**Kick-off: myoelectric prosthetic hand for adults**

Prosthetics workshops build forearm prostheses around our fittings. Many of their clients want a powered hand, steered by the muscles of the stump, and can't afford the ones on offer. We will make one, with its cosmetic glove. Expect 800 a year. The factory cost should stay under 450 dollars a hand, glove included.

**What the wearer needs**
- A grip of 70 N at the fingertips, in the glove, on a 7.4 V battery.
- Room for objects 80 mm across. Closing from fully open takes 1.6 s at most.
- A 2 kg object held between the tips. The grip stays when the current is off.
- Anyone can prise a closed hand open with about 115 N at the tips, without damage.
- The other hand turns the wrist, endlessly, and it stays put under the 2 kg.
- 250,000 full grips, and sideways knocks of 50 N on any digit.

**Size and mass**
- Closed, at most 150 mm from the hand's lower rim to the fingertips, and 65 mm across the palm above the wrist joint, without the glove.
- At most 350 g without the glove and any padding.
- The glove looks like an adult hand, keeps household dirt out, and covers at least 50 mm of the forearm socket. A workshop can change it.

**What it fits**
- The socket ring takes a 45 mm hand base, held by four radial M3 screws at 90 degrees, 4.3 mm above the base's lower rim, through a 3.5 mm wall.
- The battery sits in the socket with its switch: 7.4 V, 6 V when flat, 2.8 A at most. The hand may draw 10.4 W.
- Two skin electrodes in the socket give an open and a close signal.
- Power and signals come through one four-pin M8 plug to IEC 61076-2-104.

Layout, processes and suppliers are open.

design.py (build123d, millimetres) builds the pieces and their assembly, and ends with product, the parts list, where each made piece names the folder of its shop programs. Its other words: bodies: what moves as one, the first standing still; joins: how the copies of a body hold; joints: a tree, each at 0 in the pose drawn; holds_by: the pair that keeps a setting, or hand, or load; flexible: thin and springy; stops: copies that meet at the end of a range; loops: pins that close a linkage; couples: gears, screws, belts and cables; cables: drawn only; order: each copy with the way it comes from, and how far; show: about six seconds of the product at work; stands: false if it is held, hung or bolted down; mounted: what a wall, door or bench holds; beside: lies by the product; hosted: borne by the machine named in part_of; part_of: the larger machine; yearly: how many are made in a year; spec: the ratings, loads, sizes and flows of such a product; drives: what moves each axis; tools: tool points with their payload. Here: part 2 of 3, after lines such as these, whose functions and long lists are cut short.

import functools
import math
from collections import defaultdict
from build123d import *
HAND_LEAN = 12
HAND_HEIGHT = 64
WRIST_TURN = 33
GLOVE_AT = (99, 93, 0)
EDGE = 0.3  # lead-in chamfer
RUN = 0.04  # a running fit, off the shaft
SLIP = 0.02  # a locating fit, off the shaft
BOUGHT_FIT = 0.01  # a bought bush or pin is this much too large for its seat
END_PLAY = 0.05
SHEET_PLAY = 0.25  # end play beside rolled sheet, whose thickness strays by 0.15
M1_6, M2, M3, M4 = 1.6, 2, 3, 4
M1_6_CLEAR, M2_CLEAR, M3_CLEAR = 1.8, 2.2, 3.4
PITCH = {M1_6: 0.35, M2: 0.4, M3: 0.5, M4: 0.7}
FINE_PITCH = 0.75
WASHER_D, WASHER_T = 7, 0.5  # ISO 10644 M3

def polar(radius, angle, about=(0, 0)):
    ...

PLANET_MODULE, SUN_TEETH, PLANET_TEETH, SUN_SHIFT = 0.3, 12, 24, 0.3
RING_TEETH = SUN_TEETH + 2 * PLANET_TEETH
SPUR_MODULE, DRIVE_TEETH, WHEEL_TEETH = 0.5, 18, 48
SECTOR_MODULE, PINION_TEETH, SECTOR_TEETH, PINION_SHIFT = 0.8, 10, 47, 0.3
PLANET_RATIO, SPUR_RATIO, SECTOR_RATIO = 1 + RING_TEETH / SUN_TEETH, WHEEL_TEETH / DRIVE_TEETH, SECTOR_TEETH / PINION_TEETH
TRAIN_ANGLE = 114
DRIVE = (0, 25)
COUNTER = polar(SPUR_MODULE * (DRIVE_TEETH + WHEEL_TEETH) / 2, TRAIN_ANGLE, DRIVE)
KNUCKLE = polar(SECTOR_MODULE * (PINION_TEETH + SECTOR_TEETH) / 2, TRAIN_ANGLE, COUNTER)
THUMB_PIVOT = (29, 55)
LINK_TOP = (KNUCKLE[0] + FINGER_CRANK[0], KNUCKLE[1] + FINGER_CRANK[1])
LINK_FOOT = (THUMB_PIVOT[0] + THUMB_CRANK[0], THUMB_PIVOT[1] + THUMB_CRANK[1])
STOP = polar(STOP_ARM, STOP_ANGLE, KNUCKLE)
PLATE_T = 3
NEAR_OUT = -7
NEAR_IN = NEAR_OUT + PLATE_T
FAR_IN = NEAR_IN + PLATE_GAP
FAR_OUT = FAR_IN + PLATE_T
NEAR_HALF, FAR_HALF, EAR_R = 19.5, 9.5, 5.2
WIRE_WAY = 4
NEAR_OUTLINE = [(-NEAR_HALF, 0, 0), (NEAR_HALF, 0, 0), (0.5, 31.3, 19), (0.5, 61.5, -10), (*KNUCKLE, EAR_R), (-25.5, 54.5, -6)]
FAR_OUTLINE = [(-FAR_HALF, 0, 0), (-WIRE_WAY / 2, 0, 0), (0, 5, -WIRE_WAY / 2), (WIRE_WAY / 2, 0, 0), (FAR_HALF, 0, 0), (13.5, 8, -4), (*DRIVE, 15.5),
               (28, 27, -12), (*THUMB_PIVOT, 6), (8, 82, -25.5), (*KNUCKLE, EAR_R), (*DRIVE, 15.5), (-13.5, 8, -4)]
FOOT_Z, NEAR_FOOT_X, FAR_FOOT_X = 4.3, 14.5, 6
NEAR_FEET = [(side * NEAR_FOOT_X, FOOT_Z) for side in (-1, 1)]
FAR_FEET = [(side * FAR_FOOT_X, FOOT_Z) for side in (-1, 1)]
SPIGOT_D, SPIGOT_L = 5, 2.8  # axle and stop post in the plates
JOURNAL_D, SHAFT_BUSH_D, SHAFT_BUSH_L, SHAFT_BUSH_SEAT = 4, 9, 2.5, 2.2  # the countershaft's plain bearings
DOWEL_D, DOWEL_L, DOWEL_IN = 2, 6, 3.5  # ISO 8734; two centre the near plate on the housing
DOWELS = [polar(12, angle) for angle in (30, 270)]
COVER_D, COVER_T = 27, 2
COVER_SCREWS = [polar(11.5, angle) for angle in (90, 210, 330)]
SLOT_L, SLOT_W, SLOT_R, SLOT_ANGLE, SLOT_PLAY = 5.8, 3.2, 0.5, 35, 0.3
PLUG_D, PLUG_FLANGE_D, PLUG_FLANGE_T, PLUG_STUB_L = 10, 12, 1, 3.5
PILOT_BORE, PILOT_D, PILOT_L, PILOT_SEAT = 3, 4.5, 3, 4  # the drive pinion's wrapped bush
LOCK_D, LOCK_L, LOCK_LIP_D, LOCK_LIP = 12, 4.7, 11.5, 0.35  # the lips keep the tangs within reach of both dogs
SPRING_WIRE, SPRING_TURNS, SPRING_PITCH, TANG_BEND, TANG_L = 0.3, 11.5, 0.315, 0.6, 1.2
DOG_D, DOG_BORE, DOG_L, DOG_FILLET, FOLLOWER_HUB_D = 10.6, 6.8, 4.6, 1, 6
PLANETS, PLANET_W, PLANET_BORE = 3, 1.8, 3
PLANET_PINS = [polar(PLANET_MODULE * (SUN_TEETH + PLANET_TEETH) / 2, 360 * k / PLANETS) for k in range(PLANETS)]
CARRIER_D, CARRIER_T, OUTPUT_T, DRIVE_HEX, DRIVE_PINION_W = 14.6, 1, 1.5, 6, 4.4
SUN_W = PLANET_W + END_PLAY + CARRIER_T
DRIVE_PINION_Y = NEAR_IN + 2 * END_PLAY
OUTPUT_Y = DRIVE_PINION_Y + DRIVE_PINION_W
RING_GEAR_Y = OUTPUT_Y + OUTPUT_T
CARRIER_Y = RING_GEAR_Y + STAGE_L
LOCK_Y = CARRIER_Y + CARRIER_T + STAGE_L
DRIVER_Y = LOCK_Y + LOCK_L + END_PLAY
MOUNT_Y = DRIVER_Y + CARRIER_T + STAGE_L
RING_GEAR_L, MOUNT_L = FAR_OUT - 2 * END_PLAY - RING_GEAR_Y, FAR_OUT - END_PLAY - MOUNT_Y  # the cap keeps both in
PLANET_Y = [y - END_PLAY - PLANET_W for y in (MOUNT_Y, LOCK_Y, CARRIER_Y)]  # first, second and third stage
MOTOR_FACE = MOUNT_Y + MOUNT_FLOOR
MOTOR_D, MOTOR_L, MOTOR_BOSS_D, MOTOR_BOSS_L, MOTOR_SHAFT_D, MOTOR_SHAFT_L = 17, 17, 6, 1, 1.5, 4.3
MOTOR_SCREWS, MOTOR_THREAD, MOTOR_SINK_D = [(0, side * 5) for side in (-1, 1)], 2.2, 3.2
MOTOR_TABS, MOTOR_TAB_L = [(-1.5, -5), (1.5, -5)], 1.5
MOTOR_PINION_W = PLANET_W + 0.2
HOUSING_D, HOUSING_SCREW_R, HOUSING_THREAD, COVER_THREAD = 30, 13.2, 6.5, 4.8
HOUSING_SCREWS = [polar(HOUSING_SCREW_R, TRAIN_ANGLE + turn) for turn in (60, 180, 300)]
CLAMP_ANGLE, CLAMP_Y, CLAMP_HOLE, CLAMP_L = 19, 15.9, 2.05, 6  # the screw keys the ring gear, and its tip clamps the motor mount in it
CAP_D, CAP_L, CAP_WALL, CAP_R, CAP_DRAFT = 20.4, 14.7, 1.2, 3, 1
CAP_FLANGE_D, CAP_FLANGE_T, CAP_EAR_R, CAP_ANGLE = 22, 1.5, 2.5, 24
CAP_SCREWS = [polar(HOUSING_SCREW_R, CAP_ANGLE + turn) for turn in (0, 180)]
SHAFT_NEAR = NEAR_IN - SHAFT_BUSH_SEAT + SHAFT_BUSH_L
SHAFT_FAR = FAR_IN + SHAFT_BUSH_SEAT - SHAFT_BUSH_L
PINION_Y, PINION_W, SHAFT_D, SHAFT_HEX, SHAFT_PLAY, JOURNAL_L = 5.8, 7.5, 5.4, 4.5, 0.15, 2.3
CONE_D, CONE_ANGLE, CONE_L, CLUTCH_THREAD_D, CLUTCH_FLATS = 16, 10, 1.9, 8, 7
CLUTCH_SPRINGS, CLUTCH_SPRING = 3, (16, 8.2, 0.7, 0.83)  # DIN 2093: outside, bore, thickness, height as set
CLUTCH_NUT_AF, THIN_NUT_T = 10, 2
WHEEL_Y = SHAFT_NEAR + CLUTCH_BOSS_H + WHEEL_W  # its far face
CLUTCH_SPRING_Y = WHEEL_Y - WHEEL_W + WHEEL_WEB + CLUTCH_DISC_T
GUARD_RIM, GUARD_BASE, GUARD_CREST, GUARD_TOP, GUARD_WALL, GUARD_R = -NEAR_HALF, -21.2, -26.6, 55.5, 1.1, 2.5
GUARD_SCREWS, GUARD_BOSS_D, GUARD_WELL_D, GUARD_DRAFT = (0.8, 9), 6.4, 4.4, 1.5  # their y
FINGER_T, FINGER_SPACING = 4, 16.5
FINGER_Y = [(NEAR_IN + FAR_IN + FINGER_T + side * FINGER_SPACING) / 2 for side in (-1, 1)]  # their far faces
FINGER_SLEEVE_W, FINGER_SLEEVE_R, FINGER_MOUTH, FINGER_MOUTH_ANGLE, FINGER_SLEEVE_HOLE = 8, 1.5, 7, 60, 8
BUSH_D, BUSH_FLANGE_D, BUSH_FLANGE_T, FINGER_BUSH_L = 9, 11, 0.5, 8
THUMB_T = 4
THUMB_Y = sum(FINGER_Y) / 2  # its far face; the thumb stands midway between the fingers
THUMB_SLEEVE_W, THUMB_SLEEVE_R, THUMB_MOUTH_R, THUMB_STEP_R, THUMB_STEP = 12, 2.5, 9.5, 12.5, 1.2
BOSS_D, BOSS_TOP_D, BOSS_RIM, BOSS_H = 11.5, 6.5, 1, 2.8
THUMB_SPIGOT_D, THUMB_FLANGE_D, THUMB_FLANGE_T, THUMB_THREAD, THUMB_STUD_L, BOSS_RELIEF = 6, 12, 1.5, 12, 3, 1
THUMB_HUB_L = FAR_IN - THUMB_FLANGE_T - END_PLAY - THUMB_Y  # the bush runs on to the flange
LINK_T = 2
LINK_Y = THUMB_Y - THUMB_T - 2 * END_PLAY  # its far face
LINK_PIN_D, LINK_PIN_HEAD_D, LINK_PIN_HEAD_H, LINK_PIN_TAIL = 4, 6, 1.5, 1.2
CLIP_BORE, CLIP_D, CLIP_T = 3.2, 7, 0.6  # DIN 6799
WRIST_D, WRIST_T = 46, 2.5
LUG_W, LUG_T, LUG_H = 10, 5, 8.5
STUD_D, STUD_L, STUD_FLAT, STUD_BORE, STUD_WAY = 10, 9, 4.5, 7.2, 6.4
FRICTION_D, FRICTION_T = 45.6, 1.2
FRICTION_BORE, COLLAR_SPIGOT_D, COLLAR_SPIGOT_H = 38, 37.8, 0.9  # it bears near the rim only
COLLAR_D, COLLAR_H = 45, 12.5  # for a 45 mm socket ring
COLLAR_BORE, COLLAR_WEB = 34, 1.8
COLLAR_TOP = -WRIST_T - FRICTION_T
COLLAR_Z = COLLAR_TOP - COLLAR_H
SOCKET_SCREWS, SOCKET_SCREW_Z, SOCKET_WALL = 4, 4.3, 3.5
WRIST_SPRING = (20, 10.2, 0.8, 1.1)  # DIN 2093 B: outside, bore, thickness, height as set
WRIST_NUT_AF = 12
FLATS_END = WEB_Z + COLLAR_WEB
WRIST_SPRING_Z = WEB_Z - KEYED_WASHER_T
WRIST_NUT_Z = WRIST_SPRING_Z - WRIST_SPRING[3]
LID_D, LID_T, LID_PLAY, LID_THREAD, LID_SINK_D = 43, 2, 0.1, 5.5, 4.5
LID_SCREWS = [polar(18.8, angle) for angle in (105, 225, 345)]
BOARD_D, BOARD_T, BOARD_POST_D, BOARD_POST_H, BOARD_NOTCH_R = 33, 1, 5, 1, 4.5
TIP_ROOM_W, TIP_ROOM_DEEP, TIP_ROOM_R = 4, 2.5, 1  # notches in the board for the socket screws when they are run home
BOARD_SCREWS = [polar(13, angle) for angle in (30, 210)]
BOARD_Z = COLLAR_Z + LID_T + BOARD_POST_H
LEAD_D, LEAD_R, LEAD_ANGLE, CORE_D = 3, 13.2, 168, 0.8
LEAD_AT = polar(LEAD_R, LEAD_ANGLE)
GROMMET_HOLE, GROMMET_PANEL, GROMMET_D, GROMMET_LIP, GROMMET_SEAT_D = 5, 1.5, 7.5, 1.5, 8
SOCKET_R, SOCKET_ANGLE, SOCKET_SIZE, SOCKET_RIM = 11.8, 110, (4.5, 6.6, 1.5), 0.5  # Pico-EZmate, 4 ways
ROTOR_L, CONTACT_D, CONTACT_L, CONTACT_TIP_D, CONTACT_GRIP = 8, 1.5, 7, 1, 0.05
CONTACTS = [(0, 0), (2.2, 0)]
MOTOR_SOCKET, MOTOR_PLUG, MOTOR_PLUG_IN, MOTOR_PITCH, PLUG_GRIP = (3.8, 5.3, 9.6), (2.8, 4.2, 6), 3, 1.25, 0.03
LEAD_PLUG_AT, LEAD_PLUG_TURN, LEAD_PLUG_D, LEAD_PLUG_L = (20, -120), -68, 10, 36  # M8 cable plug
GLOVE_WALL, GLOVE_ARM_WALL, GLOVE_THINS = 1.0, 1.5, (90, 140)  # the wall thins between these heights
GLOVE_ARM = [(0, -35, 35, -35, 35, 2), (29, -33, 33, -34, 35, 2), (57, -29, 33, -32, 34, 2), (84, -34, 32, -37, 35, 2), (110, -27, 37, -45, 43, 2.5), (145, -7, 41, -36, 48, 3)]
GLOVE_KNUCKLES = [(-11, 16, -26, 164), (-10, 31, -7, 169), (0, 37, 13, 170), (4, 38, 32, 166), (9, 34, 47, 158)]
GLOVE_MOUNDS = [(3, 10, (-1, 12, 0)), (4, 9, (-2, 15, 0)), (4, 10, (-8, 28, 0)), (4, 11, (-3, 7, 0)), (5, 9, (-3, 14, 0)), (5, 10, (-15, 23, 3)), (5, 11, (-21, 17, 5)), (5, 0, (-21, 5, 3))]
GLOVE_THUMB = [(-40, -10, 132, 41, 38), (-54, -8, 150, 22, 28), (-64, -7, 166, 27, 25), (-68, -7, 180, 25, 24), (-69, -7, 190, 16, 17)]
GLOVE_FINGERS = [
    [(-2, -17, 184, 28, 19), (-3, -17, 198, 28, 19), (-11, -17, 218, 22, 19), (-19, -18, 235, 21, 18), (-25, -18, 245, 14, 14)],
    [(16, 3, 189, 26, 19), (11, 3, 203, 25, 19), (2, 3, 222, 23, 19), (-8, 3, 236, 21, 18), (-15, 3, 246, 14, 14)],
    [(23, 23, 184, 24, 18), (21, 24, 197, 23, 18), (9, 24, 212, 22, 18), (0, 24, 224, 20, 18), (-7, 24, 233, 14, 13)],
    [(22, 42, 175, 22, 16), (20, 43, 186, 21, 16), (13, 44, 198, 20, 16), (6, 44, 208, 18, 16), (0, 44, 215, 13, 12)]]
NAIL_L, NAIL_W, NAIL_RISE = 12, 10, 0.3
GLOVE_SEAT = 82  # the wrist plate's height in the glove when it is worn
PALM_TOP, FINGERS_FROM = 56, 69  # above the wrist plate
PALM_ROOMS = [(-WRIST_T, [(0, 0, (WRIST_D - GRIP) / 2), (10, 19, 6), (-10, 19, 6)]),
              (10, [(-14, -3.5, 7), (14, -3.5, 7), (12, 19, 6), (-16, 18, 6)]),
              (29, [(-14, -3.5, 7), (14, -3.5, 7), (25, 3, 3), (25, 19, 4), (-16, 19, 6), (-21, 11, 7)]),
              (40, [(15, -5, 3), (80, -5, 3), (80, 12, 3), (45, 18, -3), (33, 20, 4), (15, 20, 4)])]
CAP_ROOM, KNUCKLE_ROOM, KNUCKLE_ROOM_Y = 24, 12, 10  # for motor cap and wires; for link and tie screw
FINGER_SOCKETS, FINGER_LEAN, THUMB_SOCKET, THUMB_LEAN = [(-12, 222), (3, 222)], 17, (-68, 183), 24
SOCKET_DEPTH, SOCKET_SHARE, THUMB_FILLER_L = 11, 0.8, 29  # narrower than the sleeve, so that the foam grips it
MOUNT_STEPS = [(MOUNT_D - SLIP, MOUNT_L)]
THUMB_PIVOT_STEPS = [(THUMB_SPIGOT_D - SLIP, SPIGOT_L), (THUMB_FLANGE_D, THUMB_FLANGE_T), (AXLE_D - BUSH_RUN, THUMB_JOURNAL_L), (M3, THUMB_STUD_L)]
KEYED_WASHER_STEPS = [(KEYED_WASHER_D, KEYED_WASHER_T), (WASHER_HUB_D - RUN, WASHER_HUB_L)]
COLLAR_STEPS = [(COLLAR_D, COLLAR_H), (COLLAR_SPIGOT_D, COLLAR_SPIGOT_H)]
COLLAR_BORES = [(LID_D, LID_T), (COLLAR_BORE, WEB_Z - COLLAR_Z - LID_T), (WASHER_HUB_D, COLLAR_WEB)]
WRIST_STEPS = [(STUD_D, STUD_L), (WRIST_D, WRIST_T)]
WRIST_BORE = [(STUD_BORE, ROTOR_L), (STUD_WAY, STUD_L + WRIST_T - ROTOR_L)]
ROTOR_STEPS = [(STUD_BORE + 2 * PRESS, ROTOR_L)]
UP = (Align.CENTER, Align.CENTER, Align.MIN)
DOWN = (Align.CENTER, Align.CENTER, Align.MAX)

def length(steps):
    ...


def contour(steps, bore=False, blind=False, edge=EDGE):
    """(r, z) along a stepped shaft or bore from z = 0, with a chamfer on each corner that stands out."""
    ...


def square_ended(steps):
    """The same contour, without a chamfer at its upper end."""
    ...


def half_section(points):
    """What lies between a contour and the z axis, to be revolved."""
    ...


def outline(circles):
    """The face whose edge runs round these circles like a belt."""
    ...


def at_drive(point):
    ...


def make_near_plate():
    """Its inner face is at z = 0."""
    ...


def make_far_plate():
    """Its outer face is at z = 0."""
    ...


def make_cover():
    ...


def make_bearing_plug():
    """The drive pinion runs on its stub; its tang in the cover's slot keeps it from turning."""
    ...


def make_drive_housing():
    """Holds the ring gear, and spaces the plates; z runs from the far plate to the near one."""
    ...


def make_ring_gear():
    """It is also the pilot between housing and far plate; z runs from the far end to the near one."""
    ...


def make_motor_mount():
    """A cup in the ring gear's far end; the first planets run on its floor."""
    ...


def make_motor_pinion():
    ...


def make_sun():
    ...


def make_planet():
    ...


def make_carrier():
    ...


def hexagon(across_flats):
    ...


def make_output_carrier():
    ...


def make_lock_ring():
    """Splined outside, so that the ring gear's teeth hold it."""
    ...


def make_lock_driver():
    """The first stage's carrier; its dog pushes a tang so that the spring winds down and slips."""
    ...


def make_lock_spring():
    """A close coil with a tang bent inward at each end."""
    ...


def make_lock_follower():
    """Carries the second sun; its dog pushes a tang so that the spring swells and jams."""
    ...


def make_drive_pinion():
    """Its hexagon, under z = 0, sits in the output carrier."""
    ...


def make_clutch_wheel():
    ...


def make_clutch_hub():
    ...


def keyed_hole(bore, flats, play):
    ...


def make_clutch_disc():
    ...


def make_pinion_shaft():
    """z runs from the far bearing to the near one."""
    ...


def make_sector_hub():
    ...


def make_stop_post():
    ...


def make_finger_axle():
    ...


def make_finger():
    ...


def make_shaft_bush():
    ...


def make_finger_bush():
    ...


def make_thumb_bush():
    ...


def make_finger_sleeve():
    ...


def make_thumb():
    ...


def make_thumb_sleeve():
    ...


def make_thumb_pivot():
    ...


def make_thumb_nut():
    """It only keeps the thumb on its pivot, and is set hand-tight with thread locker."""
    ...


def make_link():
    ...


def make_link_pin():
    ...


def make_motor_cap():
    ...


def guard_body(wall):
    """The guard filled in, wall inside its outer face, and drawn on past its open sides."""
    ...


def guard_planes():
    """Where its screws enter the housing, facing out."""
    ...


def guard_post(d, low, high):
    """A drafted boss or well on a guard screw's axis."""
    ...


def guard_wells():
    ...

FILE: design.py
def plate_edges():
    """The room of the two side plates."""
    return [extrude(Plane.XZ.offset(-y) * outline(circles), PLATE_T, dir=(0, -1, 0)) for y, circles in ((NEAR_IN, NEAR_OUTLINE), (FAR_OUT, FAR_OUTLINE))]


def make_guard():
    """A blister that keeps glove and fingers off the teeth; two bosses stand on the housing, and its side walls on the plates."""
    with BuildPart() as guard:
        add(guard_body(0))
        split(bisect_by=Plane((GUARD_RIM, 0, 0), z_dir=(-1, 0, 0)))
        split(bisect_by=Plane((0, 0, GUARD_TOP), z_dir=(0, 0, -1)))
        add([guard_body(GUARD_WALL), *plate_edges()], mode=Mode.SUBTRACT)
        add(guard_post(GUARD_BOSS_D, 0, -GUARD_BASE - HOUSING_D / 2 - GUARD_WALL / 2))
        add(guard_wells(), mode=Mode.SUBTRACT)
    return guard.part


def lugs():
    """(x, y, width) of the four lugs that carry the plates."""
    far_w = FAR_HALF - WIRE_WAY / 2
    return [row for side in (-1, 1) for row in ((side * (NEAR_HALF - LUG_W / 2), NEAR_OUT - LUG_T / 2, LUG_W), (side * (FAR_HALF - far_w / 2), FAR_IN - LUG_T / 2, far_w))]


def make_wrist_plate():
    bottom = -length(WRIST_STEPS)
    with BuildPart() as plate:
        revolve(half_section([(r, z + bottom) for r, z in square_ended(WRIST_STEPS)]))
        for x, y, width in lugs():
            with Locations((x, y)):
                Box(width, LUG_T, LUG_H, align=UP)
        for x, y, d in ((NEAR_FOOT_X, NEAR_OUT - LUG_T / 2, M3_CLEAR), (FAR_FOOT_X, FAR_IN - LUG_T / 2, M3)):
            with Locations((-x, y, FOOT_Z), (x, y, FOOT_Z)):
                Cylinder(d / 2, LUG_T, rotation=(90, 0, 0), mode=Mode.SUBTRACT)
        revolve(half_section([(r, z + bottom) for r, z in contour(WRIST_BORE, bore=True)]), mode=Mode.SUBTRACT)  # for the slip ring's rotor and its wires
        with Locations((0, 0, bottom)):
            with Locations(*((side * (STUD_FLAT + STUD_D / 2), 0) for side in (-1, 1))):  # flats that key the washer
                Box(STUD_D, STUD_D, FLATS_END - bottom, align=UP, mode=Mode.SUBTRACT)
    return plate.part


def make_slip_ring_rotor():
    with BuildPart() as rotor:
        revolve(half_section(contour(ROTOR_STEPS)))
        with Locations(*CONTACTS):
            Hole((CONTACT_D - CONTACT_GRIP) / 2)
    return rotor.part


def make_friction_ring():
    with BuildPart() as ring:
        Cylinder(FRICTION_D / 2, FRICTION_T, align=UP)
        Hole(FRICTION_BORE / 2)
    return ring.part


def make_collar():
    with BuildPart() as collar:
        revolve(half_section(contour(COLLAR_STEPS)))
        revolve(half_section(contour(COLLAR_BORES, bore=True)), mode=Mode.SUBTRACT)
        with PolarLocations((COLLAR_D + COLLAR_BORE) / 4, SOCKET_SCREWS), Locations((0, 0, SOCKET_SCREW_Z)):
            Cylinder(M3 / 2, COLLAR_D - COLLAR_BORE, rotation=(0, 90, 0), mode=Mode.SUBTRACT)
        with Locations(*((*at, LID_T) for at in LID_SCREWS)):
            Cylinder(M2 / 2, LID_THREAD, align=UP, mode=Mode.SUBTRACT)
    return collar.part


def keyed_washer_hole():
    return keyed_hole(STUD_D, 2 * STUD_FLAT, 2 * END_PLAY)


def make_keyed_washer():
    """Turns with the stud; its hub is the wrist's journal in the collar."""
    with BuildPart() as washer:
        revolve(half_section(contour(KEYED_WASHER_STEPS)))
        extrude(keyed_washer_hole(), length(KEYED_WASHER_STEPS), mode=Mode.SUBTRACT)
    return washer.part


def lead_slot(wide):
    """A slot from the lead's place out through the rim."""
    with BuildSketch() as sketch:
        SlotCenterPoint(polar(LID_D / 2, LEAD_ANGLE), LEAD_AT, wide)
    return sketch.sketch


def make_collar_lid():
    """The strain relief slides into its slot, and the collar's bore keeps it there."""
    with BuildPart() as lid:
        Cylinder((LID_D - LID_PLAY) / 2, LID_T, align=UP)
        with Locations(*BOARD_SCREWS):
            Cylinder(BOARD_POST_D / 2, LID_T + BOARD_POST_H, align=UP)
            Hole(M2 / 2)
        with Locations(*(Location((*at, 0), (180, 0, 0)) for at in LID_SCREWS)):
            CounterSinkHole(M2_CLEAR / 2, LID_SINK_D / 2, counter_sink_angle=90)
        extrude(lead_slot(GROMMET_HOLE), LID_T, mode=Mode.SUBTRACT)
        extrude(lead_slot(GROMMET_SEAT_D), LID_T - GROMMET_PANEL, mode=Mode.SUBTRACT)
    return lid.part


def board_outline():
    with BuildSketch() as sketch:
        Circle(BOARD_D / 2)
        with Locations(polar(LEAD_R + BOARD_NOTCH_R, LEAD_ANGLE)):
            SlotCenterToCenter(2 * BOARD_NOTCH_R, 2 * BOARD_NOTCH_R, rotation=LEAD_ANGLE, mode=Mode.SUBTRACT)
        with PolarLocations(BOARD_D / 2, SOCKET_SCREWS):
            RectangleRounded(2 * TIP_ROOM_DEEP, TIP_ROOM_W, TIP_ROOM_R, mode=Mode.SUBTRACT)
    return sketch.sketch


def make_control_board():
    with BuildPart() as board:
        extrude(board_outline(), BOARD_T)
        with Locations(*BOARD_SCREWS):
            Hole(M2_CLEAR / 2)
    return board.part


def glove_cage():
    """The control cage of the glove: rings up the arm and palm, from which the thumb and four fingers grow."""
    points, quads = [], []

    def ring(spots):
        points.extend(spots)
        return list(range(len(points) - len(spots), len(points)))

    def bridge(low, high, skip=()):
        quads.extend((low[k - 1], low[k], high[k], high[k - 1]) for k in range(len(low)) if k not in skip)

    def digit(root, rows, first):
        count = len(root)
        swell = 1.5 / (2 + math.cos(math.tau / count))
        centres = [sum((points[k] for k in root), Vector()) / count, *(Vector(row[:3]) for row in rows)]
        turns = [math.radians(first) + math.tau * k / count for k in range(count)]
        for k, (*_, depth, width) in enumerate(rows, 1):
            along = (centres[min(k + 1, len(rows))] - centres[k - 1]).normalized()
            back = Vector(0, 1, 0).cross(along).normalized()
            above = ring([centres[k] + (back * depth * math.cos(t) + along.cross(back) * width * math.sin(t)) * swell for t in turns])
            bridge(root, above)
            root = above
        if count == 6:
            quads.extend([tuple(root[:4]), (*root[3:], root[0])])
        else:
            tip = ring([centres[-1] + along * 2])[0]
            quads.extend((root[k - 1], root[k], root[(k + 1) % count], tip) for k in range(1, count, 2))

    rings, swell = [], 1.5 / (2 + math.cos(math.tau / 12))
    for z, x0, x1, y0, y1, full in [(-GLOVE_ARM[1][0], *GLOVE_ARM[0][1:]), *GLOVE_ARM]:
        across = [(-math.cos(math.tau * k / 12), 1 if k < 6 else -1) for k in range(12)]
        rings.append(ring([Vector((x0 + x1) / 2 + side * swell * (x1 - x0) * (1 - abs(s) ** full) ** (1 / full), (y0 + y1) / 2 + swell * (y1 - y0) * s, z) for s, side in across]))
    backs = ring([Vector(x1, y, z) for x0, x1, y, z in GLOVE_KNUCKLES])
    palms = ring([Vector(x0, y, z) for x0, x1, y, z in GLOVE_KNUCKLES])
    webs = ring([Vector((x0 + x1) / 2, y + out, z) for (x0, x1, y, z), out in zip(GLOVE_KNUCKLES, (-5, 0, 0, 0, 5))])
    rings.append([webs[0], *backs, webs[-1], *palms[::-1]])
    low, mid, high = rings[-4:-1]
    for row, k, shift in GLOVE_MOUNDS:
        points[rings[row + 1][k]] += Vector(shift)
    for below, above in zip(rings, rings[1:]):
        bridge(below, above, skip=(11, 0) if below in (low, mid) else ())
    digit([high[11], high[10], mid[10], low[10], low[11], low[0], mid[0], high[0]], GLOVE_THUMB, 0)
    for k, rows in enumerate(GLOVE_FINGERS):
        digit([webs[k], backs[k], backs[k + 1], webs[k + 1], palms[k + 1], palms[k]], rows, -90)
    return points, quads


def glove_nets():
    """The cage smoothed into one 4 x 4 Bezier net for each of its faces above the cuff's rim."""
    points, quads = glove_cage()
    around = defaultdict(list)
    for quad in quads:
        for corner in quad:
            around[corner].append(quad)
    inner = {}
    for quad in quads:
        for k, corner in enumerate(quad):
            n = len(around[corner])
            inner[quad, corner] = (points[corner] * n + (points[quad[k - 1]] + points[quad[k - 3]]) * 2 + points[quad[k - 2]]) / (n + 5)

    def blend(corner, toward):
        near = [inner[quad, corner] for quad in around[corner] if toward in quad]
        return sum(near, Vector()) / len(near)

    return [[[blend(a, a), blend(a, d), blend(d, a), blend(d, d)],
             [blend(a, b), inner[quad, a], inner[quad, d], blend(d, c)],
             [blend(b, a), inner[quad, b], inner[quad, c], blend(c, d)],
             [blend(b, b), blend(b, c), blend(c, b), blend(c, c)]] for quad in quads[12:] for a, b, c, d in [quad]]


@functools.cache
def glove_skin(depth):
    """The faces that lie this share of the wall under the glove's outside, and their rim at the cuff."""
    nets, normals = glove_nets(), defaultdict(Vector)
    key = lambda p: tuple(round(v, 6) for v in p)
    for net in nets:
        for i in range(4):
            for j in range(4):
                normals[key(net[i][j])] += (net[min(i + 1, 3)][j] - net[max(i - 1, 0)][j]).cross(net[i][min(j + 1, 3)] - net[i][max(j - 1, 0)]).normalized()

    def sunk(p):
        n, (low, high) = normals[key(p)], GLOVE_THINS
        wall = GLOVE_WALL + (GLOVE_ARM_WALL - GLOVE_WALL) * min(max((high - p.Z) / (high - low), 0), 1)
        return p - (n if p.Z > 0.01 else Vector(n.X, n.Y)).normalized() * wall * depth

    faces = [Face.make_bezier_surface([[sunk(p) for p in row] for row in net]) for net in nets]
    return faces, Wire([face.edges().sort_by(Axis.Z)[0] for face in faces[:12]])


def glove_form(depth):
    faces, rim = glove_skin(depth)
    return Solid(Shell([*faces, Face(rim)]))


def nails():
    """The fingertips under their nails."""
    with BuildPart() as part:
        for side, rows in [(-1, GLOVE_THUMB), *((1, rows) for rows in GLOVE_FINGERS)]:
            joint, tip = (Vector(row[:3]) for row in rows[-2:])
            with BuildSketch(Plane(joint + (tip - joint) / 4, x_dir=tip - joint, z_dir=Vector(0, side, 0).cross(tip - joint))):
                Ellipse(NAIL_L / 2, NAIL_W / 2)
            extrude(amount=NAIL_L + 2)
        add(glove_form(-NAIL_RISE / GLOVE_WALL), mode=Mode.INTERSECT)
    return part.part


def make_glove():
    (outside, rim), (inside, mouth) = glove_skin(0), glove_skin(1)
    with BuildPart() as glove:
        add(Solid(Shell([*outside, *inside, Face(rim, [mouth])])))
        add(nails() - glove_form(0.5))
    return glove.part


def worn(z=0):
    """The hand's own frame in the glove, at this height above the wrist plate."""
    return Plane((0, 0, GLOVE_SEAT + z), x_dir=(-1, 0, 0), z_dir=(0, 0, 1))


def palm_rooms():
    tops = [PALM_ROOMS[1][0], *[PALM_TOP] * (len(PALM_ROOMS) - 1)]
    return [extrude(worn(z) * outline(circles), top - z, dir=(0, 0, 1)) for (z, circles), top in zip(PALM_ROOMS, tops)]


def cap_room():
    with BuildPart() as room:
        with BuildSketch(Plane.XZ), Locations((0, GLOVE_SEAT)):
            SlotCenterToCenter(2 * DRIVE[1], CAP_ROOM, rotation=90)
        extrude(amount=2 * CAP_ROOM)
    return room.part


def make_palm_filler():
    """Stretched over the frame from the wrist; it grips the wrist plate's rim."""
    with BuildPart() as filler:
        add(glove_form(1))
        split(bisect_by=worn(-WRIST_T))
        split(bisect_by=worn(PALM_TOP), keep=Keep.BOTTOM)
        add([*palm_rooms(), cap_room()], mode=Mode.SUBTRACT)
    return filler.part


def socket_end(at, y, lean):
    return Pos(at[0], -y, at[1]) * Rot(0, -lean, 0)


def sleeve_socket(end, wide):
    with BuildPart() as socket:
        with BuildSketch(end):
            RectangleRounded(SOCKET_DEPTH, SOCKET_SHARE * wide, 2.5)
        extrude(amount=-100)
    return socket.part


def thumb_end():
    return socket_end(THUMB_SOCKET, THUMB_Y - THUMB_T / 2, THUMB_LEAN)

def make_thumb_filler():
    with BuildPart() as filler:
        add(glove_form(1))
        with Locations(thumb_end() * Pos(0, 0, -THUMB_FILLER_L)):
            Box(44, 44, 44, align=UP, mode=Mode.INTERSECT)
        add(sleeve_socket(thumb_end(), THUMB_SLEEVE_W), mode=Mode.SUBTRACT)
    return filler.part


def finger_rooms():
    """The sleeves' sockets, and all that lies under the finger filler."""
    with BuildPart() as room:
        with Locations((0, 0, GLOVE_SEAT + FINGERS_FROM)):
            Box(200, 200, 200, align=DOWN)
            with Locations((0, KNUCKLE_ROOM_Y)):
                Box(200, 60, KNUCKLE_ROOM, align=(Align.CENTER, Align.MAX, Align.MIN))
        add([sleeve_socket(socket_end(at, y - FINGER_T / 2, FINGER_LEAN), FINGER_SLEEVE_W) for at, y in zip(FINGER_SOCKETS, FINGER_Y[::-1])])
    return room.part


def make_finger_filler():
    """All four fingers on one bar, so that the two driven ones take the other two along."""
    with BuildPart() as filler:
        add(glove_form(1))
        with Locations((GLOVE_FINGERS[1][0][0], 0, GLOVE_SEAT + PALM_TOP + 10)):
            Box(100, 120, 120, align=UP, mode=Mode.INTERSECT)
        add(finger_rooms(), mode=Mode.SUBTRACT)
    return filler.part


# Bought parts

PAN_HEADS = {M2: (4, 1.6), M3: (5.6, 2.4)}  # ISO 7045: diameter, height
BINDING_HEAD = (6.3, 1.9)  # JIS B 1111, M3
CAP_HEADS = {M2: (3.8, 1.5), M3: (5.5, 2.5)}  # ISO 4762: diameter, key


def shank(d, long):
    return half_section([(0.38 * d, -long), (d / 2, 0.12 * d - long), (d / 2, 0)])


def pan_screw(d, long, size=None):
    head, high = size or PAN_HEADS[d]
    rim = 0.2 if size else 0.45
    with BuildPart() as screw:
        with BuildSketch(Plane.XZ):
            with BuildLine():
                Polyline((0.29 * head, high), (0, high), (0, 0), (head / 2, 0), (head / 2, rim * high))
                RadiusArc((head / 2, rim * high), (0.29 * head, high), -0.4 * head)
            make_face()
        revolve()
        revolve(shank(d, long))
        with BuildSketch(Plane.XZ, Plane.YZ):  # cross recess
            Polygon((-0.28 * head, high), (-0.08 * head, 0.35 * high), (0.08 * head, 0.35 * high), (0.28 * head, high), align=None)
        extrude(amount=0.06 * head, both=True, mode=Mode.SUBTRACT)
    return screw.part


def washer_screw(long, kind=pan_screw):
    """An M3 screw with a captive washer, whose underside is at z = 0."""
    with BuildPart() as screw:
        Cylinder(WASHER_D / 2, WASHER_T, align=UP)
        with Locations((0, 0, WASHER_T)):
            add(kind(M3, long))
    return screw.part


def make_thumb_screw():
    """ISO 7380-2, with a flange."""
    with BuildPart() as screw:
        with BuildSketch(Plane.XZ):
            with BuildLine():
                Polyline((1.6, 2.2), (0, 2.2), (0, 0), (4.7, 0), (4.7, 0.8), (3.4, 0.8))
                RadiusArc((3.4, 0.8), (1.6, 2.2), -3)
            make_face()
        revolve()
        revolve(shank(M4, 10))
        extrude(Plane.XY.offset(2.2) * hexagon(2.5), -1.4, mode=Mode.SUBTRACT)
    return screw.part


def make_motor_screw():
    """ISO 7046, M1.6 x 3."""
    with BuildPart() as screw:
        revolve(half_section([(M1_6 / 2, -0.7), (1.5, 0)]))
        revolve(shank(M1_6, 3))
        with BuildSketch(Plane.XZ, Plane.YZ):  # cross recess
            Polygon((-0.8, 0), (-0.2, -0.7), (0.2, -0.7), (0.8, 0), align=None)
        extrude(amount=0.2, both=True, mode=Mode.SUBTRACT)
    return screw.part


def make_dowel():
    with BuildPart() as pin:
        revolve(half_section(contour([(DOWEL_D + BOUGHT_FIT, DOWEL_L)], edge=0.2)))
    return pin.part


def make_socket_screw():
    return pan_screw(M3, 8, BINDING_HEAD)


def cap_screw(d, long):
    head, key = CAP_HEADS[d]
    with BuildPart() as screw:
        Cylinder(head / 2, d, align=UP)
        chamfer(screw.edges().sort_by(Axis.Z)[-1], d / 10)
        revolve(shank(d, long))
        extrude(Plane.XY.offset(d) * hexagon(key), -0.55 * d, mode=Mode.SUBTRACT)
    return screw.part


def make_lid_screw():
    head = 2.24 * M2
    with BuildPart() as screw:
        revolve(half_section([(M2 / 2, (M2 - head) / 2), (head / 2, 0)]))
        revolve(shank(M2, 6))
        extrude(hexagon(1.3), -0.8, mode=Mode.SUBTRACT)
    return screw.part


def ring(bore, d, high):
    with BuildPart() as part:
        Cylinder(d / 2, high, align=UP)
        Hole(bore / 2)
    return part.part


def thin_nut(d, across_flats):
    with BuildPart() as nut:
        extrude(hexagon(across_flats), THIN_NUT_T)
        Hole(d / 2)
    return nut.part


def make_tie_nut():
    with BuildPart() as nut:
        extrude(hexagon(5.5), 2.4)
        revolve(half_section([(2.6, 2.4), (2.6, 3.5), (2.2, 4)]))
        Hole(M3 / 2)
    return nut.part


def disc_spring(d, bore, thick, high):
    with BuildPart() as spring:
        with BuildSketch(Plane.XZ):
            Polygon((d / 2, 0), (d / 2, thick), (bore / 2, high), (bore / 2, high - thick), align=None)
        revolve()
    return spring.part


def make_link_clip():
    with BuildPart() as clip:
        with BuildSketch():
            Circle(CLIP_D / 2)
            Circle(CLIP_BORE / 2, mode=Mode.SUBTRACT)
            Polygon((0, -0.4 * CLIP_BORE), (CLIP_D / 2, -0.6 * CLIP_BORE), (CLIP_D / 2, 0.6 * CLIP_BORE), (0, 0.4 * CLIP_BORE), align=None, mode=Mode.SUBTRACT)
        extrude(amount=CLIP_T)
    return clip.part


def make_motor():
    """Its front face is at z = 0."""
    with BuildPart() as motor:
        revolve(half_section([(r, z - MOTOR_L) for r, z in contour([(MOTOR_D, MOTOR_L), (MOTOR_BOSS_D - SLIP, MOTOR_BOSS_L)], edge=EDGE / 2)]))
        Hole((MOTOR_SHAFT_D + RUN) / 2, MOTOR_SHAFT_L)
        with Locations(*MOTOR_SCREWS):
            Hole(M1_6 / 2, MOTOR_THREAD)
        with Locations(*((*at, -MOTOR_L) for at in MOTOR_TABS)):
            Box(0.4, 1.5, MOTOR_TAB_L, align=DOWN)
    return motor.part


def make_motor_shaft():
    with BuildPart() as shaft:
        Cylinder(MOTOR_SHAFT_D / 2, 2 * MOTOR_SHAFT_L)
    return shaft.part


def make_spring_contact():
    """Its plunger stands under z = 0, pressed in by half its stroke; the wire is soldered into its cup."""
    with BuildPart() as contact:
        Cylinder(CONTACT_TIP_D / 2, -length(WRIST_STEPS) - BOARD_Z - BOARD_T, align=DOWN)
        fillet(contact.edges().sort_by(Axis.Z)[0], 0.4 * CONTACT_TIP_D)
        Cylinder(CONTACT_D / 2, CONTACT_L, align=UP)
        with Locations((0, 0, CONTACT_L)):
            Hole(CORE_D / 2, 1)
    return contact.part


def make_motor_plug(more=0):
    with BuildPart() as plug:
        Box(MOTOR_PLUG[0] + more, MOTOR_PLUG[1] + more, MOTOR_PLUG[2], align=UP)
        chamfer(plug.edges().filter_by(Axis.Z).group_by(Axis.X)[0], 0.5)  # polarised
    return plug.part


def make_motor_socket():
    """Its mouth is at z = 0."""
    with BuildPart() as socket:
        Box(*MOTOR_SOCKET, align=DOWN)
        with Locations((0, 0, -MOTOR_PLUG_IN)):
            add(make_motor_plug(-PLUG_GRIP), mode=Mode.SUBTRACT)
    return socket.part


def make_board_plug(more=0):
    long, wide, high = SOCKET_SIZE
    with BuildPart() as plug:
        Box(long - SOCKET_RIM, wide - 2 * SOCKET_RIM + more, high - SOCKET_RIM, align=UP)
        chamfer(plug.edges().filter_by(Axis.Z).group_by(Axis.X)[0], SOCKET_RIM)  # polarised
    return plug.part


def make_board_socket():
    with BuildPart() as socket:
        Box(*SOCKET_SIZE, align=UP)
        with Locations((SOCKET_RIM / 2, 0, SOCKET_RIM)):
            add(make_board_plug(-PLUG_GRIP), mode=Mode.SUBTRACT)
    return socket.part


def make_strain_relief():
    """Moulded on the lead; its groove takes the lid."""
    with BuildPart() as relief:
        with Locations((0, 0, -GROMMET_LIP), (0, 0, GROMMET_PANEL)):
            Cylinder(GROMMET_D / 2, GROMMET_LIP, align=UP)
        fillet(relief.edges(), 0.4 * GROMMET_LIP)
        Cylinder(GROMMET_HOLE / 2, GROMMET_PANEL, align=UP)
        Hole(LEAD_D / 2)
    return relief.part


def make_lead_plug():
    """The cable enters at z = 0; the four pins stand in a keyed cup."""
    with BuildPart() as plug:
        revolve(half_section(contour([(5, 7), (LEAD_PLUG_D, LEAD_PLUG_L - 13), (8, 6)], edge=1)))
        with Locations((0, 0, LEAD_PLUG_L)):
            Hole(2.8, 5)
            with PolarLocations(1.75, 4, 45):
                Cylinder(0.5, 5, align=DOWN)
            with Locations((2.8, 0)):
                Box(1, 1, 5, align=DOWN)
    return plug.part


# Places

HAND = Pos(0, 0, HAND_HEIGHT) * Rot(0, HAND_LEAN, 0)
COLLAR = HAND * Rot(0, 0, WRIST_TURN)
FLIP = Rot(180, 0, 0)
SOCKET = COLLAR * Pos(*polar(SOCKET_R, SOCKET_ANGLE), BOARD_Z + BOARD_T) * Rot(0, 0, SOCKET_ANGLE + 90)
LEAD_PLUG = Pos(*LEAD_PLUG_AT, LEAD_PLUG_D / 2) * Rot(0, 0, LEAD_PLUG_TURN) * Rot(0, 90, 0)


def near(at, y, turn=0):
    """On the axis at (x, z), at depth y, with the piece's z toward the near plate."""
    return HAND * Pos(at[0], y, at[1]) * Rot(90, 0, 0) * Rot(0, 0, turn)


def far(at, y, turn=0):
    return near(at, y, turn) * FLIP


def spot(x, y, z, frame=HAND):
    return list((frame * Pos(x, y, z)).position)


def way(x, y, z, frame=HAND):
    return list(((frame * Pos(x, y, z)).position - frame.position).normalized())


def meshed(teeth, mate_teeth, toward_mate, mate_turn):
    """The turn at which a gear's teeth lie in the gaps of its mate."""
    return (toward_mate + 180 / teeth + (toward_mate + 180 - mate_turn) * mate_teeth / teeth) % (360 / teeth)


SHAFT_TURN = meshed(PINION_TEETH, SECTOR_TEETH, TRAIN_ANGLE, 0)
WHEEL_TURN = meshed(WHEEL_TEETH, DRIVE_TEETH, TRAIN_ANGLE + 180, 0)
LUG_FACE = NEAR_OUT - LUG_T
GROMMET_Z = COLLAR_Z + LID_T - GROMMET_PANEL
JACKET_END = COLLAR_Z + LID_T
STUD_END = -length(WRIST_STEPS)
MOTOR_SOCKET_AT = (0, MOTOR_SOCKET[1] / 2)
SUN_TURN = 180 / SUN_TEETH

if __name__ == "__main__":
    finger, finger_sleeve, finger_bush = make_finger(), make_finger_sleeve(), make_finger_bush()
    wrist_nut, lid_screw, socket_screw = thin_nut(STUD_D, WRIST_NUT_AF), make_lid_screw(), make_socket_screw()
    m3x6, m3x8, m3x10 = (washer_screw(long) for long in (6, 8, 10))
    m2x4, m2x5, m2x8 = (pan_screw(M2, long) for long in (4, 5, 8))
    socket_m2x8, motor_screw, dowel, contact = cap_screw(M2, 8), make_motor_screw(), make_dowel(), make_spring_contact()
    planet, sun, shaft_bush, clutch_spring = make_planet(), make_sun(), make_shaft_bush(), disc_spring(*CLUTCH_SPRING)
    assembly = Compound(children=[
        COLLAR * Pos(0, 0, COLLAR_Z) * make_collar(),  # Collar-1
        *[COLLAR * Rot(0, 0, 360 * k / SOCKET_SCREWS) * Pos(COLLAR_D / 2 + SOCKET_WALL, 0, COLLAR_Z + SOCKET_SCREW_Z) * Rot(0, 90, 0) * socket_screw for k in range(SOCKET_SCREWS)],  # Socket screw
        COLLAR * Pos(0, 0, COLLAR_TOP) * make_friction_ring(),  # Friction ring-1
        COLLAR * Pos(0, 0, COLLAR_Z) * make_collar_lid(),  # Collar lid-1
        *[COLLAR * Pos(*at, COLLAR_Z) * FLIP * lid_screw for at in LID_SCREWS],  # Lid screw
        COLLAR * Pos(0, 0, BOARD_Z) * make_control_board(),  # Control board-1
        *[COLLAR * Pos(*at, BOARD_Z + BOARD_T) * m2x4 for at in BOARD_SCREWS],  # Board screw
        SOCKET * make_board_socket(),  # Board socket-1
        SOCKET * Pos(SOCKET_RIM / 2, 0, SOCKET_RIM) * make_board_plug(),  # Board plug-1
        COLLAR * Pos(*LEAD_AT, GROMMET_Z) * make_strain_relief(),  # Strain relief-1
        LEAD_PLUG * make_lead_plug(),  # Lead plug-1
        HAND * Pos(0, 0, STUD_END) * make_slip_ring_rotor(),  # Slip ring rotor-1
        *[HAND * Pos(*at, STUD_END) * contact for at in CONTACTS],  # Spring contact
        far(MOTOR_SOCKET_AT, FAR_OUT) * make_motor_socket(),  # Motor socket-1
        far(MOTOR_SOCKET_AT, FAR_OUT - MOTOR_PLUG_IN) * make_motor_plug(),  # Motor plug-1
        HAND * make_wrist_plate(),  # Wrist plate-1
        HAND * Pos(0, 0, WRIST_SPRING_Z) * make_keyed_washer(),  # Keyed washer-1
        HAND * Pos(0, 0, WRIST_SPRING_Z) * FLIP * disc_spring(*WRIST_SPRING),  # Wrist spring-1
        *[HAND * Pos(0, 0, WRIST_NUT_Z - k * THIN_NUT_T) * Rot(0, 0, 30 * k) * wrist_nut for k in (1, 2)],  # Wrist nut
        near((0, 0), NEAR_IN) * make_near_plate(),  # Near plate-1
        near((0, 0), FAR_OUT) * make_far_plate(),  # Far plate-1
        *[near(at, LUG_FACE, 20) * m3x10 for at in NEAR_FEET],  # Near foot screw
        *[far(at, FAR_OUT) * m3x8 for at in FAR_FEET],  # Far foot screw
        near(DRIVE, NEAR_OUT) * make_cover(),  # Cover-1
        near(at_drive(COVER_SCREWS[0]), NEAR_OUT - COVER_T, 45) * m2x5,  # Short cover screw-1
        *[near(at_drive(at), NEAR_OUT - COVER_T, 30) * m2x8 for at in COVER_SCREWS[1:]],  # Long cover screw
        near(DRIVE, NEAR_IN + PLUG_STUB_L, SLOT_ANGLE) * make_bearing_plug(),  # Bearing plug-1
        near(DRIVE, FAR_IN) * make_drive_housing(),  # Drive housing-1
        *[far(at_drive(at), FAR_OUT) * socket_m2x8 for at in HOUSING_SCREWS],  # Housing screw
        *[near(at_drive(at), NEAR_IN + DOWEL_IN) * dowel for at in DOWELS],  # Dowel
        HAND * make_guard(),  # Guard-1
        *[HAND * plane.offset(GUARD_WALL).location * m2x5 for plane in guard_planes()],  # Guard screw
        near(DRIVE, MOTOR_FACE) * make_motor(),  # Motor-1
        near(DRIVE, MOTOR_FACE) * make_motor_shaft(),  # Motor shaft-1
        near(DRIVE, MOUNT_Y + MOUNT_L) * make_motor_mount(),  # Motor mount-1
        *[near(at_drive(at), MOUNT_Y + (MOTOR_SINK_D - 3) / 2) * motor_screw for at in MOTOR_SCREWS],  # Motor screw
        near(DRIVE, CLAMP_Y, CLAMP_ANGLE) * Rot(0, 90, 0) * Pos(0, 0, MOUNT_STEPS[0][0] / 2 + CLAMP_L) * pan_screw(M2, CLAMP_L),  # Clamp screw-1
        far(DRIVE, FAR_OUT) * make_motor_cap(),  # Motor cap-1
        *[far(at_drive(at), FAR_OUT + CAP_FLANGE_T) * m2x4 for at in CAP_SCREWS],  # Cap screw
        near(DRIVE, RING_GEAR_Y + RING_GEAR_L) * make_ring_gear(),  # Ring gear-1
        near(DRIVE, PLANET_Y[0] + MOTOR_PINION_W + END_PLAY, SUN_TURN) * make_motor_pinion(),  # Motor pinion-1
        *[near(at_drive(at), y + PLANET_W) * planet for y in PLANET_Y for at in PLANET_PINS],  # Planet
        *[near(DRIVE, y + SUN_W, SUN_TURN) * sun for y in PLANET_Y[1:]],  # Sun
        near(DRIVE, DRIVER_Y + CARRIER_T) * make_lock_driver(),  # Lock driver-1
        near(DRIVE, LOCK_Y + LOCK_L) * make_lock_ring(),  # Lock ring-1
        near(DRIVE, LOCK_Y + (LOCK_L + SPRING_TURNS * SPRING_PITCH) / 2) * make_lock_spring(),  # Lock spring-1
        near(DRIVE, LOCK_Y + LOCK_L - DOG_L) * make_lock_follower(),  # Lock follower-1
        near(DRIVE, CARRIER_Y + CARRIER_T) * make_carrier(),  # Carrier-1
        near(DRIVE, RING_GEAR_Y) * make_output_carrier(),  # Output carrier-1
        near(DRIVE, OUTPUT_Y) * make_drive_pinion(),  # Drive pinion-1
        near(DRIVE, DRIVE_PINION_Y + EDGE + PILOT_L) * ring(PILOT_BORE + SLIP, PILOT_D, PILOT_L),  # Pilot bush-1
        near(COUNTER, SHAFT_FAR + JOURNAL_L, SHAFT_TURN) * make_pinion_shaft(),  # Pinion shaft-1
        *[near(COUNTER, y) * shaft_bush for y in (SHAFT_NEAR, SHAFT_FAR + SHAFT_BUSH_L)],  # Shaft bush
        near(COUNTER, PINION_Y, SHAFT_TURN) * make_clutch_hub(),  # Clutch hub-1
        near(COUNTER, WHEEL_Y, WHEEL_TURN) * make_clutch_wheel(),  # Clutch wheel-1
        near(COUNTER, CLUTCH_SPRING_Y, SHAFT_TURN) * make_clutch_disc(),  # Clutch disc-1
        *[(near if k % 2 else far)(COUNTER, CLUTCH_SPRING_Y + (k + k % 2) * CLUTCH_SPRING[3]) * clutch_spring for k in range(CLUTCH_SPRINGS)],  # Clutch spring
        far(COUNTER, CLUTCH_SPRING_Y + CLUTCH_SPRINGS * CLUTCH_SPRING[3]) * thin_nut(CLUTCH_THREAD_D, CLUTCH_NUT_AF),  # Clutch nut-1
        near(STOP, FAR_IN + SPIGOT_L) * make_stop_post(),  # Stop post-1
        near(KNUCKLE, FAR_IN + SPIGOT_L) * make_finger_axle(),  # Finger axle-1
        near(KNUCKLE, NEAR_OUT, 45) * m3x6,  # Pivot screw-1
        far(KNUCKLE, FAR_OUT) * m3x6,  # Pivot screw-2
        far(STOP, FAR_OUT) * washer_screw(6, cap_screw),  # Stop screw-1
        near(KNUCKLE, FINGER_Y[1] - FINGER_T) * make_sector_hub(),  # Sector hub-1
        *[near(KNUCKLE, y) * finger for y in FINGER_Y],  # Finger
        *[near(KNUCKLE, y - FINGER_T / 2) * finger_sleeve for y in FINGER_Y],  # Finger sleeve
        far(KNUCKLE, FINGER_Y[0] - FINGER_T - BUSH_FLANGE_T) * finger_bush,  # Finger bush-1
        near(KNUCKLE, FINGER_Y[1] + BUSH_FLANGE_T) * finger_bush,  # Finger bush-2
        far(LINK_TOP, FINGER_Y[1]) * cap_screw(M3, 25),  # Tie screw-1
        near(LINK_TOP, FINGER_Y[0] - FINGER_T, 15) * make_tie_nut(),  # Tie nut-1
        near(THUMB_PIVOT, FAR_IN + SPIGOT_L) * make_thumb_pivot(),  # Thumb pivot-1
        far(THUMB_PIVOT, FAR_OUT) * make_thumb_screw(),  # Thumb screw-1
        near(THUMB_PIVOT, THUMB_Y - THUMB_T - SHEET_PLAY) * make_thumb_nut(),  # Thumb nut-1
        near(THUMB_PIVOT, THUMB_Y) * make_thumb(),  # Thumb-1
        near(THUMB_PIVOT, THUMB_Y + THUMB_HUB_L) * make_thumb_bush(),  # Thumb bush-1
        near(THUMB_PIVOT, THUMB_Y - THUMB_T / 2) * make_thumb_sleeve(),  # Thumb sleeve-1
        near(LINK_TOP, LINK_Y) * make_link(),  # Link-1
        far(LINK_FOOT, LINK_Y - LINK_T - LINK_PIN_HEAD_H) * make_link_pin(),  # Link pin-1
        far(LINK_FOOT, THUMB_Y + SHEET_PLAY, 180) * make_link_clip(),  # Link clip-1
        Pos(*GLOVE_AT) * make_glove(),  # Glove-1
        Pos(*GLOVE_AT) * make_palm_filler(),  # Palm filler-1
        Pos(*GLOVE_AT) * make_finger_filler(),  # Finger filler-1
        Pos(*GLOVE_AT) * make_thumb_filler(),  # Thumb filler-1
    ])


def made(name, material, finish, **more):
    return {name: {"folder": name.lower().replace(" ", "_"), "material": material, "finish": finish, **more}}


def thread(male, d, start, end, pitch=None):
    return {"male": male, "d": d, "pitch": pitch or PITCH[d], "from": list(start), "to": list(end)}


def with_washer(long):
    return {"bought": f"pan head screw M3 x {long} with captive washer, A2", "material": "stainless steel 304", "finish": "stainless steel",
            "threads": [thread(True, M3, (0, 0, 0), (0, 0, WASHER_T - long))]}


def copies(name, *numbers):
    return [f"{name}-{k}" for k in numbers]


def put(names, direction=None, travel=30, **more):
    return {"put": [names] if isinstance(names, str) else names, **({"from": direction, "travel": travel} if direction else {}), **more}


def hinge(name, on, moves, at, y=THUMB_Y - THUMB_T / 2, **more):
    return {"name": name, "type": "hinge", "on": on, "moves": moves, "at": spot(at[0], y, at[1]), "axis": FROM_NEAR, **more}


def planetary(name, before, sun, planets):
    """The couples of the stage whose carrier is name, and whose sun turns with before."""
    return [*({"follows": f"planet {k}", "drive": name, "ratio": -RING_TEETH / PLANET_TEETH, "between": [f"Planet-{k}", "Ring gear-1"], "planet": True} for k in planets),
            {"follows": before, "drive": name, "ratio": PLANET_RATIO, "between": [sun, f"Planet-{planets[0]}"], "planet": True}]


def wire(side, route):
    return {"d": CORE_D, "finish": "red plastic" if side > 0 else "black plastic", "through": [["frame", spot(*at), way(*to)] for at, to in route]}


def wrist_wire(side):
    (x, y), z = CONTACTS[side > 0], MOTOR_SOCKET_AT[1] + side * MOTOR_PITCH / 2
    return wire(side, [((x, y, STUD_END + CONTACT_L), (0, 0, 1)), ((x, y, z - 3), (0, 0, 1)), ((x / 2, y + 4, z), (0, 1, 0)), ((0, FAR_OUT - MOTOR_SOCKET[2], z), (0, 1, 0))])


def motor_wire(side):
    (x, tab_z), y, z = MOTOR_TABS[side > 0], MOTOR_FACE + MOTOR_L + MOTOR_TAB_L / 2, MOTOR_SOCKET_AT[1] + side * MOTOR_PITCH / 2
    return wire(side, [((0, FAR_OUT - MOTOR_PLUG_IN + MOTOR_PLUG[2], z), (0, 1, 0)), ((x / 2, y - 4, z + 2), (0, 1, 1)), ((x, y, DRIVE[1] - CAP_D / 2), (0, 0, 1)), ((x, y, DRIVE[1] + tab_z), (0, 0, 1))])


def lead_core(k, colour):
    across, top = (k - 1.5) * 1.2, JACKET_END + GROMMET_LIP + 1
    start = polar(LEAD_R + across / 2, LEAD_ANGLE)
    crest = polar(LEAD_R + across * 0.8, LEAD_ANGLE - 15)
    return {"d": CORE_D, "finish": f"{colour} plastic", "through": [
        ["collar", spot(*start, COLLAR_Z, COLLAR), FROM_ABOVE],
        ["collar", spot(*start, top, COLLAR), FROM_ABOVE],
        ["collar", spot(*crest, top + 3.3, COLLAR), way(*polar(1, LEAD_ANGLE - 105), 0, COLLAR)],
        ["collar", spot(SOCKET_SIZE[0] / 2, -across, SOCKET_SIZE[2] - SOCKET_RIM, SOCKET), way(-1, 0, 0, SOCKET)]]}


FROM_NEAR, FROM_FAR, FROM_ABOVE, FROM_BELOW = way(0, -1, 0), way(0, 1, 0), way(0, 0, 1), way(0, 0, -1)
ALUMINIUM, STRONG_ALUMINIUM = "aluminium 6061-T6", "aluminium 7075-T6"
GEAR_STEEL, TOUGH_STEEL, FREE_STEEL = "case-hardening steel 16MnCr5", "alloy steel 42CrMo4", "free-cutting steel 11SMnPb30"
GOLD, DEEP_GOLD, BLACK = "#d9bd72 anodised aluminium", "#b98a35 anodised aluminium", "blackened steel"
MOTOR = "coreless DC motor 17 x 17, shaft 1.5, 6 V 2 W, 14000 rpm, 4.3 ohm, 3.96 mN m/A, 2.2 mN m rated"
# The first stage's sun turns with the motor, each further one with the carrier before it
CARRIERS = ["lock", "carrier", "output"]
SUNS = [("rotor", "Motor pinion-1"), ("lock", "Sun-1"), ("carrier", "Sun-2")]
STAGES = [[PLANETS * stage + k + 1 for k in range(PLANETS)] for stage in range(len(CARRIERS))]  # the planets' numbers
FILLERS = ["Finger filler-1", "Thumb filler-1", "Palm filler-1"]
STAINLESS = {"finish": "stainless steel"}
PINCH = (49, THUMB_Y - THUMB_T / 2, 109)

product = {
    "name": "Myoelectric prosthetic hand",
    "yearly": 800,
    "pieces": {
        **made("Near plate", STRONG_ALUMINIUM, GOLD),
        **made("Far plate", STRONG_ALUMINIUM, GOLD),
        **made("Cover", ALUMINIUM, "#d8c99a anodised aluminium"),
        **made("Bearing plug", FREE_STEEL, BLACK),
        **made("Drive housing", ALUMINIUM, DEEP_GOLD),
        **made("Guard", "ABS", "#8f7a4e plastic"),
        **made("Motor mount", ALUMINIUM, "aluminium"),
        **made("Motor pinion", TOUGH_STEEL, "steel"),
        **made("Ring gear", TOUGH_STEEL, BLACK),
        **made("Planet", TOUGH_STEEL, "steel"),
        **made("Sun", TOUGH_STEEL, "steel"),
        **made("Carrier", TOUGH_STEEL, BLACK),
        **made("Output carrier", TOUGH_STEEL, BLACK),
        **made("Lock ring", "bearing steel 100Cr6", "steel"),
        **made("Lock driver", TOUGH_STEEL, BLACK),
        **made("Lock spring", "spring steel", "steel", flexible=True),  # music wire EN 10270-1 DH, stress relieved after coiling
        **made("Lock follower", TOUGH_STEEL, BLACK),
        **made("Drive pinion", TOUGH_STEEL, BLACK),
        **made("Clutch wheel", TOUGH_STEEL, "dark grey steel"),
        **made("Clutch hub", TOUGH_STEEL, BLACK),
        **made("Clutch disc", "spring steel", "dark grey steel"),
        **made("Shaft bush", "phosphor bronze", "bronze"),
        **made("Pinion shaft", GEAR_STEEL, BLACK),
        **made("Sector hub", TOUGH_STEEL, BLACK),
        **made("Stop post", TOUGH_STEEL, BLACK),
        **made("Finger axle", "stainless steel 303", "stainless steel"),
        **made("Finger", STRONG_ALUMINIUM, GOLD),
        **made("Finger bush", "phosphor bronze", "bronze"),
        **made("Finger sleeve", "TPU", "clear"),
        **made("Thumb", STRONG_ALUMINIUM, GOLD),
        **made("Thumb bush", "phosphor bronze", "bronze"),
        **made("Thumb sleeve", "TPU", "clear"),

        **made("Thumb pivot", TOUGH_STEEL, "zinc steel", threads=[thread(True, M3, (0, 0, length(THUMB_PIVOT_STEPS)), (0, 0, length(THUMB_PIVOT_STEPS) - THUMB_STUD_L + BOSS_RELIEF))]),
        **made("Thumb nut", FREE_STEEL, "#b3ad74 zinc steel", threads=[thread(False, M3, (0, 0, BOSS_RELIEF), (0, 0, BOSS_H))]),
        **made("Link", TOUGH_STEEL, BLACK),
        **made("Link pin", "stainless steel 303", "#77787a stainless steel"),
        **made("Motor cap", "ABS", "#8f7a4e plastic"),
        **made("Wrist plate", ALUMINIUM, DEEP_GOLD, threads=[thread(True, STUD_D, (0, 0, -length(WRIST_STEPS)), (0, 0, WRIST_SPRING_Z), FINE_PITCH)]),
        **made("Friction ring", "phenolic laminate", "black plastic"),
        **made("Keyed washer", "phosphor bronze", "bronze"),
        **made("Collar", ALUMINIUM, DEEP_GOLD),
        **made("Collar lid", ALUMINIUM, DEEP_GOLD),
        **made("Slip ring rotor", "acetal (POM)", "black plastic"),
        **made("Control board", "FR4", "green"),
        **made("Glove", "silicone", "#b08f7e rubber"),
        **made("Palm filler", "foam", "#c9ad98 foam"),
        **made("Finger filler", "foam", "#c9ad98 foam"),
        **made("Thumb filler", "foam", "#c9ad98 foam"),
        "Motor": {"bought": MOTOR, "material": "steel", "finish": "steel", "grams": 17.9, "threads": [thread(False, M1_6, (*at, 0), (*at, -MOTOR_THREAD)) for at in MOTOR_SCREWS]},
        "Motor shaft": {"bought": MOTOR, "material": "steel", "finish": "steel", "grams": 0.12},
        "Pilot bush": {"bought": "wrapped composite bush 3 x 4.5 x 3", "material": "mild steel strip with sintered bronze and PTFE lining", "finish": "tin-plated steel", "grams": 0.2},
        "Dowel": {"bought": "hardened dowel pin 2 m6 x 6, steel, ISO 8734", "material": "hardened steel, 60 HRC", "finish": "ground steel", "grams": 0.15},
        "Clutch spring": {"bought": "disc spring DIN 2093, 16 x 8.2 x 0.7, 1.15 high when free, set to 0.83 for 610 N", "material": "spring steel", "finish": "dark grey steel", "grams": 0.8},
        "Wrist spring": {"bought": "disc spring DIN 2093 B, 20 x 10.2 x 0.8, 1.35 high when free, set to 1.1 for 500 N", "material": "spring steel", "finish": "dark grey steel", "grams": 1.5},
        "Clutch nut": {"bought": "thin panel nut M8x0.75, hexagon 10, 2 thick, brass", "material": "brass", "finish": "nickel", "grams": 0.6,
                       "threads": [thread(False, CLUTCH_THREAD_D, (0, 0, 0), (0, 0, THIN_NUT_T), FINE_PITCH)]},
        "Wrist nut": {"bought": "thin panel nut M10x0.75, hexagon 12, 2 thick, brass", "material": "brass", "finish": "nickel", "grams": 0.9,
                      "threads": [thread(False, STUD_D, (0, 0, 0), (0, 0, THIN_NUT_T), FINE_PITCH)]},
        "Spring contact": {"bought": "spring contact pin 1.5 x 7 with solder cup, gold, 2 A, stroke 1.4, 0.6 N at half of it", "material": "brass", "finish": "gold", "grams": 0.1},
        "Motor socket": {"bought": "crimp socket, wire to wire, 2 ways, 1.25 mm pitch, contacts for AWG 26, 2 A", "material": "PA66", "finish": "white plastic", "grams": 0.2},
        "Motor plug": {"bought": "crimp plug, 2 ways, 1.25 mm pitch, contacts for AWG 26, 2 A", "material": "PA66", "finish": "white plastic", "grams": 0.1},
        "Board socket": {"bought": "board socket Pico-EZmate, 4 ways, 2 A", "material": "LCP", "finish": "black plastic", "grams": 0.1},
        "Board plug": {"bought": "crimp plug Pico-EZmate, 4 ways, 2 A", "material": "LCP", "finish": "white plastic", "grams": 0.1},
        "Lead plug": {"bought": "moulded cable plug M8, 4 pins, 30 V 3 A", "material": "TPU", "finish": "black plastic", "grams": 6},
        "Strain relief": {"bought": "strain relief grommet moulded on the lead, 5 x 3, for a 1.5 mm panel", "material": "rubber", "finish": "black rubber", "grams": 0.2, "flexible": True},
        # These pass through the wall of the forearm socket, which isn't drawn, and screw into the collar
        "Socket screw": {"bought": "binding head screw JIS B 1111 M3 x 8, A2", "material": "stainless steel 304", "hosted": True, "threads": [thread(True, M3, (0, 0, 0), (0, 0, -8))], **STAINLESS},
        "Lid screw": {"bought": "ISO10642 M2x6", **STAINLESS},
        "Board screw": {"bought": "ISO7045 M2x4", **STAINLESS},
        "Near foot screw": with_washer(10),
        "Far foot screw": with_washer(8),
        "Short cover screw": {"bought": "ISO7045 M2x5", **STAINLESS},
        "Long cover screw": {"bought": "ISO7045 M2x8", **STAINLESS},
        "Housing screw": {"bought": "ISO4762 M2x8", **STAINLESS},
        "Motor screw": {"bought": "countersunk screw ISO 7046 M1.6 x 3, A2", "material": "stainless steel 304", "threads": [thread(True, M1_6, (0, 0, -0.7), (0, 0, -3))], **STAINLESS},
        "Clamp screw": {"bought": "ISO7045 M2x6", **STAINLESS},
        "Guard screw": {"bought": "ISO7045 M2x5", **STAINLESS},
